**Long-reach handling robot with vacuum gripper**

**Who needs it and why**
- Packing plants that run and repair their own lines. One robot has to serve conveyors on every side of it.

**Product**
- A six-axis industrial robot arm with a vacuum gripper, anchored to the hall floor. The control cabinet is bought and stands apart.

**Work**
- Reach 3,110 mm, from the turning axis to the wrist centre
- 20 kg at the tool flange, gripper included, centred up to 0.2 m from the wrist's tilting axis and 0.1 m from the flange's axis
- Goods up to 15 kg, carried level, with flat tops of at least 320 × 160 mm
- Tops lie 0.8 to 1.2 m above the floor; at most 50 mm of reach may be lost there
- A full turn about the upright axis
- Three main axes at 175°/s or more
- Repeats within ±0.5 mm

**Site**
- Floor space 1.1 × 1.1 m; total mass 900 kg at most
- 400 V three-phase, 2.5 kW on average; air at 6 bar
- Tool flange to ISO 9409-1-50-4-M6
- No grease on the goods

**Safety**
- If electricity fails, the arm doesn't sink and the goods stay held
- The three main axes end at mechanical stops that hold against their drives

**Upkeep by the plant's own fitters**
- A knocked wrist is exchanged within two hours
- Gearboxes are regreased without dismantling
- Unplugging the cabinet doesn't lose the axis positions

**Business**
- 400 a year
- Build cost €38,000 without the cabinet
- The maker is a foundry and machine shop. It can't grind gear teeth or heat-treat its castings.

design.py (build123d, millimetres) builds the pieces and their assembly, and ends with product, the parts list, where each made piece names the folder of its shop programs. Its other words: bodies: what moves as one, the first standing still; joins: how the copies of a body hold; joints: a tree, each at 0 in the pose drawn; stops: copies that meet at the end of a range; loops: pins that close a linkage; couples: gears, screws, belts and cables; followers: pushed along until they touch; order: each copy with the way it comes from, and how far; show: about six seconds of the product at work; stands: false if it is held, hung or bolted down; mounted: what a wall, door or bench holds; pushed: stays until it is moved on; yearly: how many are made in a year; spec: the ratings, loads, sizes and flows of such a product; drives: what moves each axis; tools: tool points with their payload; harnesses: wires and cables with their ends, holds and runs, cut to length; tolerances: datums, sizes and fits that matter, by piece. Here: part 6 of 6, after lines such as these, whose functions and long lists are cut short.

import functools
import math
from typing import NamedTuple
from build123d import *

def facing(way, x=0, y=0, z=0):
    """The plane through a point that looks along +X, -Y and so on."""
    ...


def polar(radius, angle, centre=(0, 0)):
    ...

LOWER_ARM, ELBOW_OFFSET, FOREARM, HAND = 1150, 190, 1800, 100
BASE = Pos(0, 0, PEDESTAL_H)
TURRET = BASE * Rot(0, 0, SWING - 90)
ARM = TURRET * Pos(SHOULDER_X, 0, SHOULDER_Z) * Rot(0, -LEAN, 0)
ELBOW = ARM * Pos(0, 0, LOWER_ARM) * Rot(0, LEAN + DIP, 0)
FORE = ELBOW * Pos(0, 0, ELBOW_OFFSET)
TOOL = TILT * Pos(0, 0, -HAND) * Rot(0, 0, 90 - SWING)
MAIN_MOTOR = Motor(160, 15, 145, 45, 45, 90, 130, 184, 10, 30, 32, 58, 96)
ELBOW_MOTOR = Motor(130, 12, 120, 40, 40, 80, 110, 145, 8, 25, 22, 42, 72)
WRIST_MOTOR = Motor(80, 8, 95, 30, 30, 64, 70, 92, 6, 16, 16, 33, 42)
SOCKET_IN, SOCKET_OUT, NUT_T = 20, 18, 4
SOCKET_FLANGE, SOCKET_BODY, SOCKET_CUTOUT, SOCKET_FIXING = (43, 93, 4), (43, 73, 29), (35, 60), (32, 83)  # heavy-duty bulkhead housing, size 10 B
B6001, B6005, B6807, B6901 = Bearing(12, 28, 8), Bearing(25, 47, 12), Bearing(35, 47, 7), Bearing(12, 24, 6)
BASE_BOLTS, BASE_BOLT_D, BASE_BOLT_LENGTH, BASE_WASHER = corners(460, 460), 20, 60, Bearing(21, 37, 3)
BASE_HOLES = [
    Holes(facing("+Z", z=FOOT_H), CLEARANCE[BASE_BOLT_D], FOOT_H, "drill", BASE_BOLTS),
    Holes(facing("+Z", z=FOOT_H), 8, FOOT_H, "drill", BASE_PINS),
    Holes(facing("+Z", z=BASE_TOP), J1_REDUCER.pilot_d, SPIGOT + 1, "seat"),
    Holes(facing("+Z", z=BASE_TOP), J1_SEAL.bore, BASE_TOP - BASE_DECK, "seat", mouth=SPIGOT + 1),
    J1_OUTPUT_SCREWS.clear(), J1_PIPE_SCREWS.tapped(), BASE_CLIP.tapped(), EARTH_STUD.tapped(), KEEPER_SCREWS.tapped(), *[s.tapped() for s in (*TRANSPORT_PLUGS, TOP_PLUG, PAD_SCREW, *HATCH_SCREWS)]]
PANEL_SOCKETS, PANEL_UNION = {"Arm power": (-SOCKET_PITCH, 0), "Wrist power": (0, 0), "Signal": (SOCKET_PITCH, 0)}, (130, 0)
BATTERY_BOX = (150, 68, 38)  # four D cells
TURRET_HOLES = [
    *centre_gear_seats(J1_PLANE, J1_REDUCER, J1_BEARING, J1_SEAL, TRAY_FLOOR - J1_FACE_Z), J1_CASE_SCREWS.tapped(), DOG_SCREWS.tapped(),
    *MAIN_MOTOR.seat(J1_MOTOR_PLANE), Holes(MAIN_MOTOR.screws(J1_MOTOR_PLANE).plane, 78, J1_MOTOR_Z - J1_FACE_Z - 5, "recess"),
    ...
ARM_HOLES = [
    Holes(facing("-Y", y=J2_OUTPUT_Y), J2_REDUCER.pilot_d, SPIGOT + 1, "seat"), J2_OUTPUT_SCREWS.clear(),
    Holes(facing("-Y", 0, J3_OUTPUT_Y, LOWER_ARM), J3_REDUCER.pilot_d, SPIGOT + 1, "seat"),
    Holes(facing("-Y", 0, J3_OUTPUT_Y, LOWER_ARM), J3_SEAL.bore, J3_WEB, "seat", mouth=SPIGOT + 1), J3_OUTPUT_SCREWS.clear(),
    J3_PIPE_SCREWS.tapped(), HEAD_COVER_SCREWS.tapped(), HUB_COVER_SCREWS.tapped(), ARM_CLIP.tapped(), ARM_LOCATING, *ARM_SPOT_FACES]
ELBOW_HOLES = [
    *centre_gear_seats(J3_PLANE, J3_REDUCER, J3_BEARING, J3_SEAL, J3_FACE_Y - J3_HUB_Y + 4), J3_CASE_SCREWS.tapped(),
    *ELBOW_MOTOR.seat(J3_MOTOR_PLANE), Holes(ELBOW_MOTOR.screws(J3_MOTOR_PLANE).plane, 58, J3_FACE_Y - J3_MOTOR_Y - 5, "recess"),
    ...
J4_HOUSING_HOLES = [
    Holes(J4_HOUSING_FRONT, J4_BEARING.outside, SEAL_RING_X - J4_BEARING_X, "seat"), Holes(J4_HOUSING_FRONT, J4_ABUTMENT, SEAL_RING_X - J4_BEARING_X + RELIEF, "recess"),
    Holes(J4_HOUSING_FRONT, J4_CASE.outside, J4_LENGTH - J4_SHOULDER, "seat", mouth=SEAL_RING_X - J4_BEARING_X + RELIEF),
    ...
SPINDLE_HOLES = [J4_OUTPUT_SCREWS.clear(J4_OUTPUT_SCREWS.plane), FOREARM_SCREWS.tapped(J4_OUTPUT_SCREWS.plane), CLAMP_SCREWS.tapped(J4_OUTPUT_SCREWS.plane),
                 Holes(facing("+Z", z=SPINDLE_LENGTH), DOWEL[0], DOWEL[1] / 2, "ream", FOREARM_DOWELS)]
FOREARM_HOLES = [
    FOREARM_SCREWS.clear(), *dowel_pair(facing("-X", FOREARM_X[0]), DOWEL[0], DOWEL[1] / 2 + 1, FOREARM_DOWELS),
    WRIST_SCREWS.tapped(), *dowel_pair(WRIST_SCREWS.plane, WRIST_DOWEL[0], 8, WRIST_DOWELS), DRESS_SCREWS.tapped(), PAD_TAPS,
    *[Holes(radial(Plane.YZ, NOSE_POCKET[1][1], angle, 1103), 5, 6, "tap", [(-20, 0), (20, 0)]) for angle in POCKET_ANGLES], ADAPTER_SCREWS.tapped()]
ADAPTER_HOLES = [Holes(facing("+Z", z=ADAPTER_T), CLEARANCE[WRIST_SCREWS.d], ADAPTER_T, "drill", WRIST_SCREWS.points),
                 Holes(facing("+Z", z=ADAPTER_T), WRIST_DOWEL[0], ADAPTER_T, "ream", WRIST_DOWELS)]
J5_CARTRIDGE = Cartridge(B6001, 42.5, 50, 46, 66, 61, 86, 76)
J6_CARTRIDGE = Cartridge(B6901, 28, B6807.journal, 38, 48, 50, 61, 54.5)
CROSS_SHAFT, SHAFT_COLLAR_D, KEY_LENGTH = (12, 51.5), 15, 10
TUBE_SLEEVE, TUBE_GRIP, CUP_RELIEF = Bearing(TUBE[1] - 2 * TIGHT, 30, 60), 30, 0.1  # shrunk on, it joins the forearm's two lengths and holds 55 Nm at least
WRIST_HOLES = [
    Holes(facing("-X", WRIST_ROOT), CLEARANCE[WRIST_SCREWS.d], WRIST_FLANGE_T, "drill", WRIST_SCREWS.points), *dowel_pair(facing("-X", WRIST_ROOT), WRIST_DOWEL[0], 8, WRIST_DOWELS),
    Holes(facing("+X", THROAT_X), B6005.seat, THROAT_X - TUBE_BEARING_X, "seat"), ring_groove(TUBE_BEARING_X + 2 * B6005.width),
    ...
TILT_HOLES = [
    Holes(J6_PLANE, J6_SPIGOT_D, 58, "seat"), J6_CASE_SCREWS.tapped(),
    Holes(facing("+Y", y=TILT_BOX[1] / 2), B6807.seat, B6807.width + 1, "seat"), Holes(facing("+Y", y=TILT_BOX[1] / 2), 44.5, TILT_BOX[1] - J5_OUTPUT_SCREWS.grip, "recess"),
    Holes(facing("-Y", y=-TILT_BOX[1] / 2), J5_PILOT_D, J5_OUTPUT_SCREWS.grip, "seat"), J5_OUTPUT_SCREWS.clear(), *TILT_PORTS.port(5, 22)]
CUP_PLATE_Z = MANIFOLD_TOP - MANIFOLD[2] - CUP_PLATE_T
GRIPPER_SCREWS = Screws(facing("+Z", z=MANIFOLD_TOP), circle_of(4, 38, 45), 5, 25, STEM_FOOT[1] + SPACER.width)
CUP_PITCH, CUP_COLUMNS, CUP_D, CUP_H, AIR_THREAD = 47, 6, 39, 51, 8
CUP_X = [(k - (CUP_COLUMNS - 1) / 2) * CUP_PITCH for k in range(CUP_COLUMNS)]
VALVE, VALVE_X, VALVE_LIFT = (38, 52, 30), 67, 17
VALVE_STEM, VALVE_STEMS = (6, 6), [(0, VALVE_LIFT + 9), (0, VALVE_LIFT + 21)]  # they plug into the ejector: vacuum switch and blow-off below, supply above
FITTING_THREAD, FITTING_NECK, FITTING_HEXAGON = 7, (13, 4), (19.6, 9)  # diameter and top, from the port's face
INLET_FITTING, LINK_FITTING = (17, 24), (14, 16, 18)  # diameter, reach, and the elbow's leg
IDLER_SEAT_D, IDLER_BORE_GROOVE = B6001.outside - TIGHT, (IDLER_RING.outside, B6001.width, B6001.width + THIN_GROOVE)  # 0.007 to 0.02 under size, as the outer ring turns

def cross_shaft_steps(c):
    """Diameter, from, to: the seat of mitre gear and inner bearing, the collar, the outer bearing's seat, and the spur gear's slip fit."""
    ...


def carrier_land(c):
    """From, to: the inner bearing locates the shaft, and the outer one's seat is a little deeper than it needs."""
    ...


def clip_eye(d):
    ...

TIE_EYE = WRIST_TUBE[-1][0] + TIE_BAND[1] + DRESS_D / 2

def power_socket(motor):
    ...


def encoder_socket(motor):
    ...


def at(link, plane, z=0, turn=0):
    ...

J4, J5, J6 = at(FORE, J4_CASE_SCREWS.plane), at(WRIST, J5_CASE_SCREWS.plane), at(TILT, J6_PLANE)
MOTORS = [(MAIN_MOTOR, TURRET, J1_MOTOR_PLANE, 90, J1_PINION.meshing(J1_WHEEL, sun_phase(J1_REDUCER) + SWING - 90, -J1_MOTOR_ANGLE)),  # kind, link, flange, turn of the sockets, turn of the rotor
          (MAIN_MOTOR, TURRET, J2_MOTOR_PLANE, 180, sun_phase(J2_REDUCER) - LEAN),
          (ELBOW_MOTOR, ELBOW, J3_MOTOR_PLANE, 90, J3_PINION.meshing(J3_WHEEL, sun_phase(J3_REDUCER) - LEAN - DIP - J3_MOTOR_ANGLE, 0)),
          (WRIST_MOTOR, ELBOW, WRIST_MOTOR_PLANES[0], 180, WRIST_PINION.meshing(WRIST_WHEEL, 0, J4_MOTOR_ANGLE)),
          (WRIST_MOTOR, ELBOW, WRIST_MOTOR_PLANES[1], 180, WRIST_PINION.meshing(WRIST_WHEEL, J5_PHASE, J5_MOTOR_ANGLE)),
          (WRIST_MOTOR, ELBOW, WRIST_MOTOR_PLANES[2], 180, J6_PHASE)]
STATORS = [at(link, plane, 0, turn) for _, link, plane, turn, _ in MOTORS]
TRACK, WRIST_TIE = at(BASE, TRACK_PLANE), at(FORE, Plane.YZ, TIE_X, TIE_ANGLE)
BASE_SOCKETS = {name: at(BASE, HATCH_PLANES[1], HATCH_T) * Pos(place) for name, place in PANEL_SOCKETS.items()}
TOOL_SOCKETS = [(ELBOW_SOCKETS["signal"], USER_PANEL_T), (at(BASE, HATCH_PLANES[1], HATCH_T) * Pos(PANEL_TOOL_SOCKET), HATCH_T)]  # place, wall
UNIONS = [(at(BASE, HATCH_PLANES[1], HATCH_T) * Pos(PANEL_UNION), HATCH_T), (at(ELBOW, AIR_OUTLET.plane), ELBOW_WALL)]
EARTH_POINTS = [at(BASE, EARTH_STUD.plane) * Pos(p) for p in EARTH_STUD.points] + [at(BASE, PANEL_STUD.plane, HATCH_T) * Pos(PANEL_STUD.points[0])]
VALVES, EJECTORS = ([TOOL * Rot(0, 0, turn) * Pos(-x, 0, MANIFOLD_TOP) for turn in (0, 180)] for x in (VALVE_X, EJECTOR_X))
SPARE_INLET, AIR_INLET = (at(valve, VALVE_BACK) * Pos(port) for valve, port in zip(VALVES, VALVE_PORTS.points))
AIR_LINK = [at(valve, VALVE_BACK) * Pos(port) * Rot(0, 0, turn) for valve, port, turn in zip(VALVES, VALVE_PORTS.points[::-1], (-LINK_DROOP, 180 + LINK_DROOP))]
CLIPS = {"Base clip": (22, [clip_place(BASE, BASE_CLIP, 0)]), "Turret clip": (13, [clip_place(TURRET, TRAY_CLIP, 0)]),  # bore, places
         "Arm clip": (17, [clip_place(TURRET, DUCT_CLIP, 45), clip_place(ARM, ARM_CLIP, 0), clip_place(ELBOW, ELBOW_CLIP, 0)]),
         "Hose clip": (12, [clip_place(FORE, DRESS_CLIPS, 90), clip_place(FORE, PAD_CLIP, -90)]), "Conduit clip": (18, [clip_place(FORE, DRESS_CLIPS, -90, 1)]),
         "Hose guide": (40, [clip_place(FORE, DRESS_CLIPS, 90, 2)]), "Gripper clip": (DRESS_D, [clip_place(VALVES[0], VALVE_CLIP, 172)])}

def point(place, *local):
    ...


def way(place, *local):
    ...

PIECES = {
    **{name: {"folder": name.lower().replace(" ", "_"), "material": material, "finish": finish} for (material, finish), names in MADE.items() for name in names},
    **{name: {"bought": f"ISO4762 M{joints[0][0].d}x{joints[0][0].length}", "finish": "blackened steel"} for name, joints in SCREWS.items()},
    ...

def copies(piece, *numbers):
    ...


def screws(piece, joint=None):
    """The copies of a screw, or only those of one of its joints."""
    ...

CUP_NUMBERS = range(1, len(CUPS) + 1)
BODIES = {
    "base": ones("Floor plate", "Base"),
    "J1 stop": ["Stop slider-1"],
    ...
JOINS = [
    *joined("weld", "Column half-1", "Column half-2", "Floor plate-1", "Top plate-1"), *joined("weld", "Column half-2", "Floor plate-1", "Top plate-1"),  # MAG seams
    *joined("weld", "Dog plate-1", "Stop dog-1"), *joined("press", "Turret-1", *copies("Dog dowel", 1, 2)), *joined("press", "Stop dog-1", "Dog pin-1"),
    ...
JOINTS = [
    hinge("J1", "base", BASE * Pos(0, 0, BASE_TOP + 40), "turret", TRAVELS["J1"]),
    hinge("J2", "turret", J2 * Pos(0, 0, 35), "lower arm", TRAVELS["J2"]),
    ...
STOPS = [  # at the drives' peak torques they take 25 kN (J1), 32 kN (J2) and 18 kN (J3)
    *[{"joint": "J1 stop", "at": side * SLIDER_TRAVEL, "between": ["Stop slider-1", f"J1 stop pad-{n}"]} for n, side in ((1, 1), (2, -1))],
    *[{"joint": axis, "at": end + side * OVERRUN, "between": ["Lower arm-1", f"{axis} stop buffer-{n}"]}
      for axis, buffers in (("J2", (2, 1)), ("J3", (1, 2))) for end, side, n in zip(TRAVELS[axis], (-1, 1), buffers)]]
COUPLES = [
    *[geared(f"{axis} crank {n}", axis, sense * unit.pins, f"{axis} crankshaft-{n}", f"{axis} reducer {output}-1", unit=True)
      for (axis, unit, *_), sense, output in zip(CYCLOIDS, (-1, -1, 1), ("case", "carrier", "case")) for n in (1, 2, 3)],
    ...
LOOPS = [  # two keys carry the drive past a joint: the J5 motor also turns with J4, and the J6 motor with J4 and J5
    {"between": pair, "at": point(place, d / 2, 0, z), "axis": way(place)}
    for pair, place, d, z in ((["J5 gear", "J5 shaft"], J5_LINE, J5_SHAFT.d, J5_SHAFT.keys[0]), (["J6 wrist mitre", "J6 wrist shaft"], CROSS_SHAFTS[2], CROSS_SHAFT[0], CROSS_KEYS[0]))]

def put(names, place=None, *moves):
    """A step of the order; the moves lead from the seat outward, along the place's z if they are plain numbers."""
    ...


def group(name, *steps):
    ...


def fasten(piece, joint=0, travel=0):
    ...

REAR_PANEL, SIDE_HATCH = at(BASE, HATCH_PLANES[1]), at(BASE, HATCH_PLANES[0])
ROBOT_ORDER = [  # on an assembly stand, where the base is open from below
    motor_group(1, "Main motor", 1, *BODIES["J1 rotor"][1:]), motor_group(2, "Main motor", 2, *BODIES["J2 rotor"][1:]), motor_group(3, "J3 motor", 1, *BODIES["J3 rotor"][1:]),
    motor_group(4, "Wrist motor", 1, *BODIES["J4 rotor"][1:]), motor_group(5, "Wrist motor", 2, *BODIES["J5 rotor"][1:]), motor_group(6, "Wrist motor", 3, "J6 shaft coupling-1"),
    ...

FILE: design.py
ORDER = [
    put("Floor plate-1"), put("Column half-1", BASE, 100), put("Column half-2", BASE, (0, 100, 0)), put("Top plate-1", BASE, 100),
    *[step for step in ROBOT_ORDER if "group" in step], group("robot", *[step for step in ROBOT_ORDER if "put" in step]),
    put("@robot", BASE, 200), *[put(f"Base {piece}-{n}", BASE, BASE_BOLT_LENGTH + 10, (*place, 0)) for n, place in enumerate(BASE_BOLTS, 1) for piece in ("washer", "bolt")],
    *[group(f"valve {n}", put(f"Solenoid valve-{n}"), fasten("Valve cover screw", n - 1), put(f"Valve silencer-{n}", TOOL, 50), put(f"Valve bracket-{n}", port, 20), fasten("Valve screw", n - 1),
            put(fitting, port, 20)) for n, fitting, port in ((1, "Port plug-1", SPARE_INLET), (2, "Inlet fitting-1", AIR_INLET))],
    group("gripper", put("Vacuum manifold-1"), fasten("Passage plug", 0), fasten("Passage plug", 1), put("Manifold gasket-1", J6, 20), put("Cup plate-1", J6, 20), fasten("Cup plate screw"),
          *[put([f"Cup stem-{n}", f"Suction cup-{n}"], J6, 70) for n in CUP_NUMBERS], put("Gripper spacer-1", TOOL, 20),
          *[put(copies(piece, 1, 2), TOOL, 30) for piece in ("Ejector nipple", "Ejector", "Ejector silencer")],
          *[put(f"@valve {n}", place, (VALVE_STEM[1] + 1, 0, 0), 100) for n, place in enumerate(VALVES, 1)], fasten("Bracket screw"),
          *[put(f"Link fitting-{n}", place, (FITTING_THREAD + 8, 0, 0), 100) for n, place in enumerate(VALVES, 1)], put("Gripper stem-1", TOOL, 100),
          *[put(screw, TOOL, GRIPPER_SCREWS.length + 2, (0, math.copysign(100, y), 0)) for screw, (_, y) in zip(screws("Gripper screw"), GRIPPER_SCREWS.points)]),
    put("@gripper", J6, 40), fasten("Stem screw"), put("Gripper clip-1", TOOL, 20), {**put("Wrist tie-1"), "in_place": "tied"}, fasten("Gripper clip screw")]


# ---------------------------------------------------------------- wiring
# The controller stands in a cabinet of its own, with the breaker and the fuses of every rail; its stop circuit cuts the drives and lets the brakes fall in.
# Rails: six servo amplifiers, 400 V three-phase. J1 and J2 (18 A; for a second 22 and 35 A, at their limits of 36 and 58 Nm) and J3 (7.5 A; 15 A at its limit of 23 Nm) each have a module of four 40 A contacts (U, V, W, earth)
#   on the arm power socket; J4 to J6 (2.8 A, 5.6 A) have the 16 A contacts 1 to 12 of the wrist power socket, and the six brakes (24 V, 1 A at most) its contacts 13 to 24;
#   5 V and one serial pair for each encoder on the signal socket; 6 V from the battery box, spliced to all six encoders inside the base, so that the turn counts
#   outlast unplugging; 24 V for the two valves and their vacuum switches on the panel's round socket. Without power the valves stay open and the cups hold while there is air.
# Inside the arm no cable is over 3.2 mm across. The motors' fine-stranded wires, the brakes' pairs and the screened signals lie loose and greased in a braid,
#   so that each twists by itself from clip to clip (J2: 180 degrees a metre each way; J3: 130; the thickest bears 600). Air at 6 bar comes in at the base and leaves on top of the elbow.
def plug(copy, by, place, z=0, sense=1, **more):
    return {"on": copy, "by": by, "at": point(place, 0, 0, z), "out": way(place, 0, 0, sense), **more}


def outside(*place):
    return {"by": "open", "at": list(place), "out": [0, -1, 0]}


def held(clip, n=1, **more):
    d, places = CLIPS[clip]
    return {"by": f"{clip}-{n}", "at": point(places[n - 1], *clip_eye(d)), "along": way(places[n - 1], 0, 1, 0), **more}


def led(link, *points):
    return [point(link, *p) for p in points]


def sleeved(*via):
    return {"via": list(via), "cover": "braid"}


def hose(size, start, end, colour="black"):
    return {"kind": f"{colour} PU hose {size[0]}x{size[1]}", "d": size[0], "from": start, "to": end}


def single(name, start, end, run, cable, holds=None):
    return {"name": name, "ends": {"a": start, "b": end}, "holds": holds or {}, "runs": [["a", *run, "b"]], "cables": [{**cable, "from": "a", "to": "b"}]}


MOTOR_NAMES = [("Main motor", 1), ("Main motor", 2), ("J3 motor", 1), ("Wrist motor", 1), ("Wrist motor", 2), ("Wrist motor", 3)]
MOTOR_LEADS = {MAIN_MOTOR: (4, 18, "M23 6", "stator"), ELBOW_MOTOR: (1.5, 7.5, "M23 6", "stator"), WRIST_MOTOR: (0.5, 2.8, "M17 6", "brake")}  # mm2, amps, plug, where
POWER_CORES = [("U", "brown", 1), ("V", "black", 1), ("W", "grey", 1), ("PE", "green-yellow", 0)]  # net, colour, share of the current
BRAKE_CORES, BRAKE_SHARE = [("BK+", "red"), ("BK-", "blue")], 0.06
BRAKE_CABLE_D, THIN_CABLE_D = 2.6, 3.2  # thin-walled; a wrist motor's four wires are twisted together with no jacket
ENCODER_CORES = [("5V", "red", 0.1), ("0V", "black", 0.1), ("RQ", "white", 0.01), ("XRQ", "blue", 0.01)]  # net, colour, amps
BACKUP_CORES = [("6V", "yellow", 5), ("0VB", "grey", 6)]  # net, colour, the encoder's pin
VALVE_CORES = [("24V", "brown"), ("VALVE", "white"), ("0V", "blue"), ("VACUUM", "black")]


def motor_ends(axis):
    (motor, *_), (piece, n), place = MOTORS[axis - 1], MOTOR_NAMES[axis - 1], STATORS[axis - 1]
    *_, by, part = MOTOR_LEADS[motor]
    marked = {"keyed": f"sleeve marked J{axis}", "fitted_in_place": True}
    return {f"M{axis}": plug(f"{piece} {part}-{n}", by, at(place, power_socket(motor)), **marked), f"E{axis}": plug(f"{piece} encoder-{n}", "M12 8", at(place, encoder_socket(motor)), **marked)}


def phases(axis):
    """Net, the socket's pin, the motor's pin, colour and amps."""
    amps, first = MOTOR_LEADS[MOTORS[axis - 1][0]][1], 4 * ((axis - 1) % 3)
    return [[f"J{axis}{net}", str(first + pin), str(pin), colour, share * amps] for pin, (net, colour, share) in enumerate(POWER_CORES, 1)]


def motor_wires(axis):
    area = MOTOR_LEADS[MOTORS[axis - 1][0]][0]
    return [[net, f"Arm power.{near}", f"M{axis}.{far}", f"{area} mm2 PTFE flex 600 V {colour}", amps] for net, near, far, colour, amps in phases(axis)]


def wrist_cable(axis):
    return {"kind": f"4x{MOTOR_LEADS[WRIST_MOTOR][0]} robot cable, twisted PTFE wires 600 V", "d": THIN_CABLE_D, "from": "Wrist power", "to": f"M{axis}", "cores": phases(axis)}


def brake_cable(axis):
    amps, first = MOTOR_LEADS[MOTORS[axis - 1][0]][1], 12 + 2 * (axis - 1)
    return {"kind": "2x0.25 robot cable, FEP twisted pair", "d": BRAKE_CABLE_D, "from": "Wrist power", "to": f"M{axis}",
            "cores": [[f"J{axis}{net}", str(first + pole), str(4 + pole), colour, BRAKE_SHARE * amps] for pole, (net, colour) in enumerate(BRAKE_CORES, 1)]}

def encoder_cable(axis):
    first = 6 * (axis - 1)
    return {"kind": "6x0.14 screened robot cable, FEP twisted pairs", "d": THIN_CABLE_D, "from": "Signal", "to": f"E{axis}",
            "cores": [[f"J{axis}_{net}", str(first + pin), str(pin), colour, amps] for pin, (net, colour, amps) in enumerate(ENCODER_CORES, 1)]
            + [[net, str(first + pin), str(pin), colour, 0.01] for net, colour, pin in BACKUP_CORES]}


def valve_cores(zone, near=0, far=0):
    """The four cores of a vacuum zone; near and far count the pins that come before them at each end."""
    return [[f"{net}_{'AB'[zone - 1]}", str(near + pin), str(far + pin), colour, 0.1] for pin, (net, colour) in enumerate(VALVE_CORES, 1)]


def valve_socket(n, rise):
    """An angled plug on the flank of a valve; its cable leaves toward the stem, so many degrees upward."""
    flank, (x, z) = facing("-Y", -8, -VALVE[1] / 2, VALVE_LIFT + 9), polar(1, rise)
    return plug(f"Solenoid valve-{n}", "M8 4", at(VALVES[n - 1], flank), exit=way(VALVES[n - 1], x, 0, z), keyed=f"sleeve marked {n}")


SOCKET_KINDS = {"Arm power": {"by": "heavy-duty 12", "amps": 40}, "Wrist power": {"by": "heavy-duty 24", "amps": 16}, "Signal": {"by": "heavy-duty 42", "amps": 10}}
ARM_HARNESS = {
    "name": "Arm", "after": "Arm clip-1",
    "ends": {**{name: plug("Connector panel-1", place=place, z=-SOCKET_IN / 2, sense=-1, drawn=f"{name} socket-1", fitted_in_place=True, **SOCKET_KINDS[name]) for name, place in BASE_SOCKETS.items()},
             **{net: {"by": "splice", "at": point(BASE, 170, y, 70), "along": [0, 1, 0]} for (net, *_), y in zip(BACKUP_CORES, (70, 120))},
             "air in": plug("Air union-1", "fitting", UNIONS[0][0], -SOCKET_IN, -1), "air out": plug("Air union-2", "fitting", UNIONS[1][0], -SOCKET_IN, -1),
             "tool in": plug("Connector panel-1", "M17 8", TOOL_SOCKETS[1][0], -SOCKET_IN, -1, drawn="Tool socket-2", fitted_in_place=True),
             "tool out": plug("User panel-1", "M17 8", TOOL_SOCKETS[0][0], -SOCKET_IN, -1, drawn="Tool socket-1", fitted_in_place=True),
             "battery": plug("Battery box-1", "JST VH 2", SIDE_HATCH, -BATTERY_BOX[2], -1, row=[0, 1, 0]),
             **{name: end for axis in range(1, 7) for name, end in motor_ends(axis).items()}},
    "holds": {**{name: held(clip, n, after=screw) for (name, clip, n), screw in zip(
                  (("base", "Base clip", 1), ("turret", "Turret clip", 1), ("duct", "Arm clip", 1), ("arm", "Arm clip", 2), ("elbow", "Arm clip", 3)), screws("Clip screw"))},
              **{name: {"at": point(link, *p), "along": way(link, *along)} for name, link, p, along in (
                  ("pipe", TURRET, (0, 0, 320), (0, 0, 1)), ("shoulder", TURRET, (15, -205, 480), (0, -0.3, 1)),
                  ("side", ELBOW, (45, -225, 65), (0.5, 0.2, 0.85)), ("wrist", ELBOW, (-30, -175, 262), (-1, 0.2, 0)))}},
    "runs": [sleeved("Arm power", 165, "base"), sleeved("Wrist power", 125, "base"), sleeved("Signal", 165, "base"), sleeved("tool in", 185, "base"), ["air in", 200, "base"],
             ["battery", 110, "6V", 55, "0VB"], sleeved("0VB", 270, *led(BASE, (110, 190, 60), (30, 205, 65)), "base"),
             sleeved("base", 1190, *led(BASE, (-50, 70, 60), (-150, -10, 35), (-120, -140, 30), (15, -185, 30), (135, -115, 35), (115, -10, 50), (20, 5, 115)), "pipe"),
             sleeved("pipe", 115, *led(TURRET, (6, -22, 368)), "turret", 180, *led(TURRET, (20, -160, 405)), "shoulder"),
             sleeved("shoulder", 170, *led(TURRET, (-30, -225, 545)), "M1"), sleeved("shoulder", 210, *led(TURRET, (-5, -245, 565), (-50, -260, 570)), "E1"),
             sleeved("shoulder", 132, *led(TURRET, (30, -225, 535)), "M2"), sleeved("shoulder", 135, *led(TURRET, (20, -250, 545)), "E2"),
             sleeved("pipe", 395, *led(TURRET, (-12, 35, 368), (-45, 140, 368), (-45, 225, 368), (-18, 272, 388)), "duct"),
             sleeved("duct", 515, *led(TURRET, (120, 285, 535), (155, 245, 570)), *led(ARM, (0, 168, 20), (0, 160, 130)), "arm"),
             sleeved("arm", 1265, *led(ARM, (0, 170, 500), (0, 190, 780), (0, 205, 1070), (0, 185, 1130), (0, 120, LOWER_ARM), (0, 0, LOWER_ARM)), "elbow"),
             sleeved("elbow", 115, *led(ELBOW, (12, -222, 18)), "side"),
             sleeved("side", 250, *led(ELBOW, (60, -225, 120), (10, -235, 165), (-28, -190, 150)), "M3"), sleeved("side", 190, *led(ELBOW, (60, -205, 130), (10, -208, 160)), "E3"),
             sleeved("side", 285, *led(ELBOW, (80, -170, 95), (75, -90, 50), (90, -48, 10)), "tool out"),
             sleeved("side", 305, *led(ELBOW, (90, -200, 150), (60, -190, 240)), "wrist"),
             sleeved("wrist", 145, *led(ELBOW, (-95, -158, 225)), "M4"), sleeved("wrist", 185, *led(ELBOW, (-118, -120, 220)), "E4"),
             sleeved("wrist", 155, *led(ELBOW, (-98, -128, 270)), "M5"), sleeved("wrist", 235, *led(ELBOW, (-110, -125, 282), (-135, -75, 280)), "E5"),
             sleeved("wrist", 262, *led(ELBOW, (-118, -125, 240), (-152, -85, 212)), "M6"), sleeved("wrist", 315, *led(ELBOW, (-120, -120, 252), (-186, -35, 205)), "E6"),
             ["wrist", 450, *led(ELBOW, (-115, -122, 262), (-150, -50, 255), (-100, 28, 262), (-10, 34, 275)), "air out"]],
    "wires": [*[wire for axis in (1, 2, 3) for wire in motor_wires(axis)],
              *[[net, end, f"{net}.1", f"AWG22 {colour}", 0.01] for pole, (net, colour, pin) in enumerate(BACKUP_CORES, 1)
                for end in (f"battery.{pole}", *[f"Signal.{6 * axis + pin}" for axis in range(6)])]],
    "cables": [*map(wrist_cable, (4, 5, 6)), *[cable(axis) for axis in range(1, 7) for cable in (brake_cable, encoder_cable)], hose((8, 6), "air in", "air out"),
               {"kind": "8x0.08 screened robot cable, FEP", "d": THIN_CABLE_D, "from": "tool in", "to": "tool out", "cores": valve_cores(1) + valve_cores(2, 4, 4)}]}
# Hose and cables are tied together, and hang in one loop, above the cups, from the wrist's tube to a clip on the first valve.
GRIPPER_HARNESS = {
    "name": "Gripper", "after": "Wrist tie-1",
    "ends": {"tool": plug("Tool socket-1", "M17 8", TOOL_SOCKETS[0][0], SOCKET_OUT), "air": plug("Air union-2", "fitting", UNIONS[1][0], SOCKET_OUT),
             "valve": plug("Solenoid valve-2", "fitting", AIR_INLET, INLET_FITTING[1], drawn="Inlet fitting-1"), "zone 1": valve_socket(1, 0), "zone 2": valve_socket(2, 20)},
    "holds": {"conduit": held("Conduit clip"), "pad": held("Hose clip", 2), "hose": held("Hose clip"), "wrist": {"by": "Wrist tie-1", "at": point(WRIST_TIE, TIE_EYE, 0, 0), "along": way(WRIST_TIE)},
              "gripper": held("Gripper clip", after="Gripper clip screw-1")},
    "runs": [{"via": ["tool", 1440, *led(FORE, (300, -25, -170), (390, 55, -100), (540, 72, 10), (690, 5, 66), (740, -72, 10), (780, -95, -100), (800, -70, -185), (830, -20, -200),
                                      (850, 30, -155), (860, 75, -60), (920, 72, 60)), "conduit"], "cover": "grey conduit 15"},
             ["air", 780, *led(FORE, (50, 34, 290), (170, 32, 285), (270, 30, 150), (430, 32, 88)), "pad", 495, "hose"],
             ["conduit", 290, *led(FORE, (1180, 48, 58)), "wrist"], ["hose", 245, *led(FORE, (1180, 30, 66)), "wrist"],
             {"via": ["wrist", 1055, *led(TOOL, (-175, 385, 215), (-195, 350, 60), (-230, 290, -20), (-290, 170, -50), (-265, 20, -35), (-170, -65, 0)), "gripper"], "cover": "ties"},
             ["gripper", 107, *led(TOOL, (-16, -28, -38)), "valve"], ["gripper", 115, *led(TOOL, (-28, -52, -40)), "zone 1"],
             ["gripper", 178, *led(TOOL, (-21, -8, -30), (-5, 21, -44), (30, 40, -50)), "zone 2"]],
    "cables": [hose((12, 8), "air", "valve"), *[{"kind": "blue 4x0.34 robot cable", "d": 6, "from": "tool", "to": f"zone {n}", "cores": valve_cores(n, 4 * n - 4)} for n in (1, 2)]]}
HARNESSES = [
    ARM_HARNESS, GRIPPER_HARNESS,
    single("Valve air link", *[plug(f"Solenoid valve-{n}", "fitting", at(place, facing("+X", z=LINK_FITTING[1])), LINK_FITTING[2], drawn=f"Link fitting-{n}") for n, place in enumerate(AIR_LINK, 1)],
           [103, *led(TOOL, (0, 66, -78))], hose((6, 4), "a", "b", "blue")),
    *[single(f"{name} cable", plug(f"{name} socket-1", place=BASE_SOCKETS[name], z=SOCKET_BODY[2], row=[0, 0, 1], **SOCKET_KINDS[name]), outside(x + 90, 900, d / 2),
             [1150, [-PANEL_SOCKETS[name][0] - 110, y, 540], [x, y + 40, 330], [x + 50, y + 100, 90]], {"kind": f"black robot connection cable, {name.lower()}", "d": d})
      for name, x, y, d in (("Arm power", -345, 570, 24), ("Wrist power", -375, 535, 16), ("Signal", -400, 500, 16))],
    single("Air supply", plug("Air union-1", "fitting", UNIONS[0][0], SOCKET_OUT), outside(-220, 900, 6), [1090, [-170, 400, 540], [-310, 440, 330], [-250, 560, 60]], hose((12, 8), "a", "b")),
    # The gripper's signals rise through the hollow J1 with the arm's harness. The cell's cable ends at the base, since J1 would drag one that hung from the shoulder into its stop
    single("Gripper control", plug("Tool socket-2", "M17 8", TOOL_SOCKETS[1][0], SOCKET_OUT), {**outside(620, -230, 7), "out": [-0.8, 0.6, 0.1]},
           [1600, [200, 450, 590], [370, 460, 480], [410, 420, 200], [420, 330, 50], [420, 200, 27], [440, -40, 27]], {"kind": "black robot cable", "d": 14}),
    {"name": "Panel bond", "ends": {"panel": {"on": "Earth stud-3", "by": "ring M6", "at": point(EARTH_POINTS[2]), "out": [1, 0, 0], "row": [0, 1, 0]},
                                    "base": {"on": "Earth stud-2", "by": "ring M6", "at": point(EARTH_POINTS[1]), "out": [0, 1, 0], "row": [0, 0, 1]}},
     "runs": [["panel", 125, [170, 292, 546], [205, 312, 524], "base"]], "wires": [["PE", "panel.1", "base.1", "4 mm2 green-yellow"]]},
    {"name": "Earth", "ends": {"stud": {"on": "Earth stud-1", "by": "ring M6", "at": point(EARTH_POINTS[0]), "out": [1, 0, 0], "row": [0, 0, 1]},
                               "floor": {**outside(650, 520, 2), "out": [-1, 0, 0]}},
     "runs": [["stud", 830, [320, 240, 440], [350, 350, 230], [450, 500, 40], "floor"]], "wires": [["PE", "stud.1", "floor.1", "6 mm2 green-yellow"]]}]


def fitted(table, position=0.04):
    """Seats are H7; dowel holes also have a close position."""
    bands = {"seat": {"size": "H7", "ra": 1.6}, "ream": {"size": "H7", "position": position}}
    return {"general": "ISO 2768-mK",
            "features": [{"at": point(h.plane.location, *p, 1 - h.depth), "d": h.d, **bands[h.kind]} for h in table if h.kind in bands for p in h.points]}


def banded(base, faces=(), bores=()):
    """Adds faces (radius, height) whose place is held closely, and bores (diameter, height, band) on the piece's axis."""
    return {**base, "features": [*base["features"], *[{"at": [0, r, z], "place": 0.03} for r, z in faces], *[{"at": [0, 0, z], "d": d, "size": size} for d, z, size in bores]]}


TOLERANCES = {"Base": fitted(BASE_HOLES), "Turret": fitted(TURRET_HOLES), "Lower arm": fitted(ARM_HOLES), "Elbow housing": fitted(ELBOW_HOLES),
              "J4 housing": fitted(J4_HOUSING_HOLES), "J4 spindle": fitted(SPINDLE_HOLES), "Forearm": fitted(FOREARM_HOLES, 0.09),
              "Wrist adapter": fitted(ADAPTER_HOLES), "Wrist housing": fitted(WRIST_HOLES, 0.07), "Tilt housing": fitted(TILT_HOLES),
              "Idler hub": banded(fitted([]), bores=[(IDLER_SEAT_D, B6001.width / 2, "H6")]), "Tube sleeve": banded(fitted([]), bores=[(TUBE_SLEEVE.bore, TUBE_GRIP, "H6")]),
              **{f"{axis} bearing carrier": banded(fitted([]), [(c.bearing.outside / 2 - 1, z) for z in carrier_land(c)]) for axis, c in (("J5", J5_CARTRIDGE), ("J6", J6_CARTRIDGE))},
              **{name: banded(fitted([]), [(SHAFT_COLLAR_D / 2 - 1, z) for z in cross_shaft_steps(c)[1][1:]]) for name, c in (("J5 mitre shaft", J5_CARTRIDGE), ("Cross shaft", J6_CARTRIDGE))},
              "together": [["Turret", "Dog plate"]]}


def drive(axis, piece, n, rated, peak, speed, **more):
    return {"joint": axis, "by": [f"{piece} stator-{n}", f"{piece} rotor-{n}"], "rated": rated, "peak": peak, "speed": speed, "brake": True, **more}


def carry(swing, shoulder, elbow, roll, turn, seconds):
    return {"move": {"J1": swing, "J2": shoulder, "J3": elbow, "J4": roll, "J5": shoulder + elbow, "J6": turn}, "seconds": seconds}


product = {
    "name": "Six-axis long-reach industrial robot arm with vacuum gripper", "yearly": 400,
    "pieces": PIECES, "bodies": BODIES, "joins": JOINS, "joints": JOINTS, "couples": COUPLES, "loops": LOOPS, "harnesses": HARNESSES, "order": ORDER, "tolerances": TOLERANCES,
    "stops": STOPS, "followers": [{"joint": "J1 stop", "between": ["Stop slider-1", "Stop dog-1"], "pushed": True}],
    "drives": [drive("J1", "Main motor", 1, 1960, 4900, 175), drive("J2", "Main motor", 2, 3136, 7840, 175), drive("J3", "J3 motor", 1, 1176, 2940, 180),
               drive("J4", "Wrist motor", 1, 99, 281, 350), drive("J5", "Wrist motor", 2, 44, 96, 360, **{"with": "J4"}), drive("J6", "Wrist motor", 3, 25, 56, 600, **{"with": "J5"})],  # J6 turns with J4 too
    "tools": [{"on": "Tool flange-1", "at": point(TOOL), "payload_kg": 20}],
    "show": [carry(0, 75, -45, 0, 0, 1.5), carry(0, 80, -41, 0, 0, 0.7), carry(0, 60, -55, 0, 0, 1), carry(-95, 75, -52, 0, 90, 1.6), carry(-95, 88, -52, 0, 90, 0.8),
             {"move": {"J1": -40, "J2": 45, "J3": -60, "J4": 120, "J5": 110, "J6": -120}, "seconds": 1.4}, carry(0, 0, 0, 0, 0, 1.5)],
    "spec": {"grams": 800000, "volts": 400, "watts": 2500,
             # The flows are the two vacuum zones, each from its farthest column, 0.85 bar under the air round them
             "flows": [{"of": "air", "bar": 0.85, "in": point(TOOL, x, CUP_PITCH, CUP_PLATE_Z - 6), "out": point(place, 0, 0, 2), "bore": 3} for x, place in zip(CUP_X[4::-3], EJECTORS)]},
    "stands": False, "mounted": ["Floor plate-1"]}
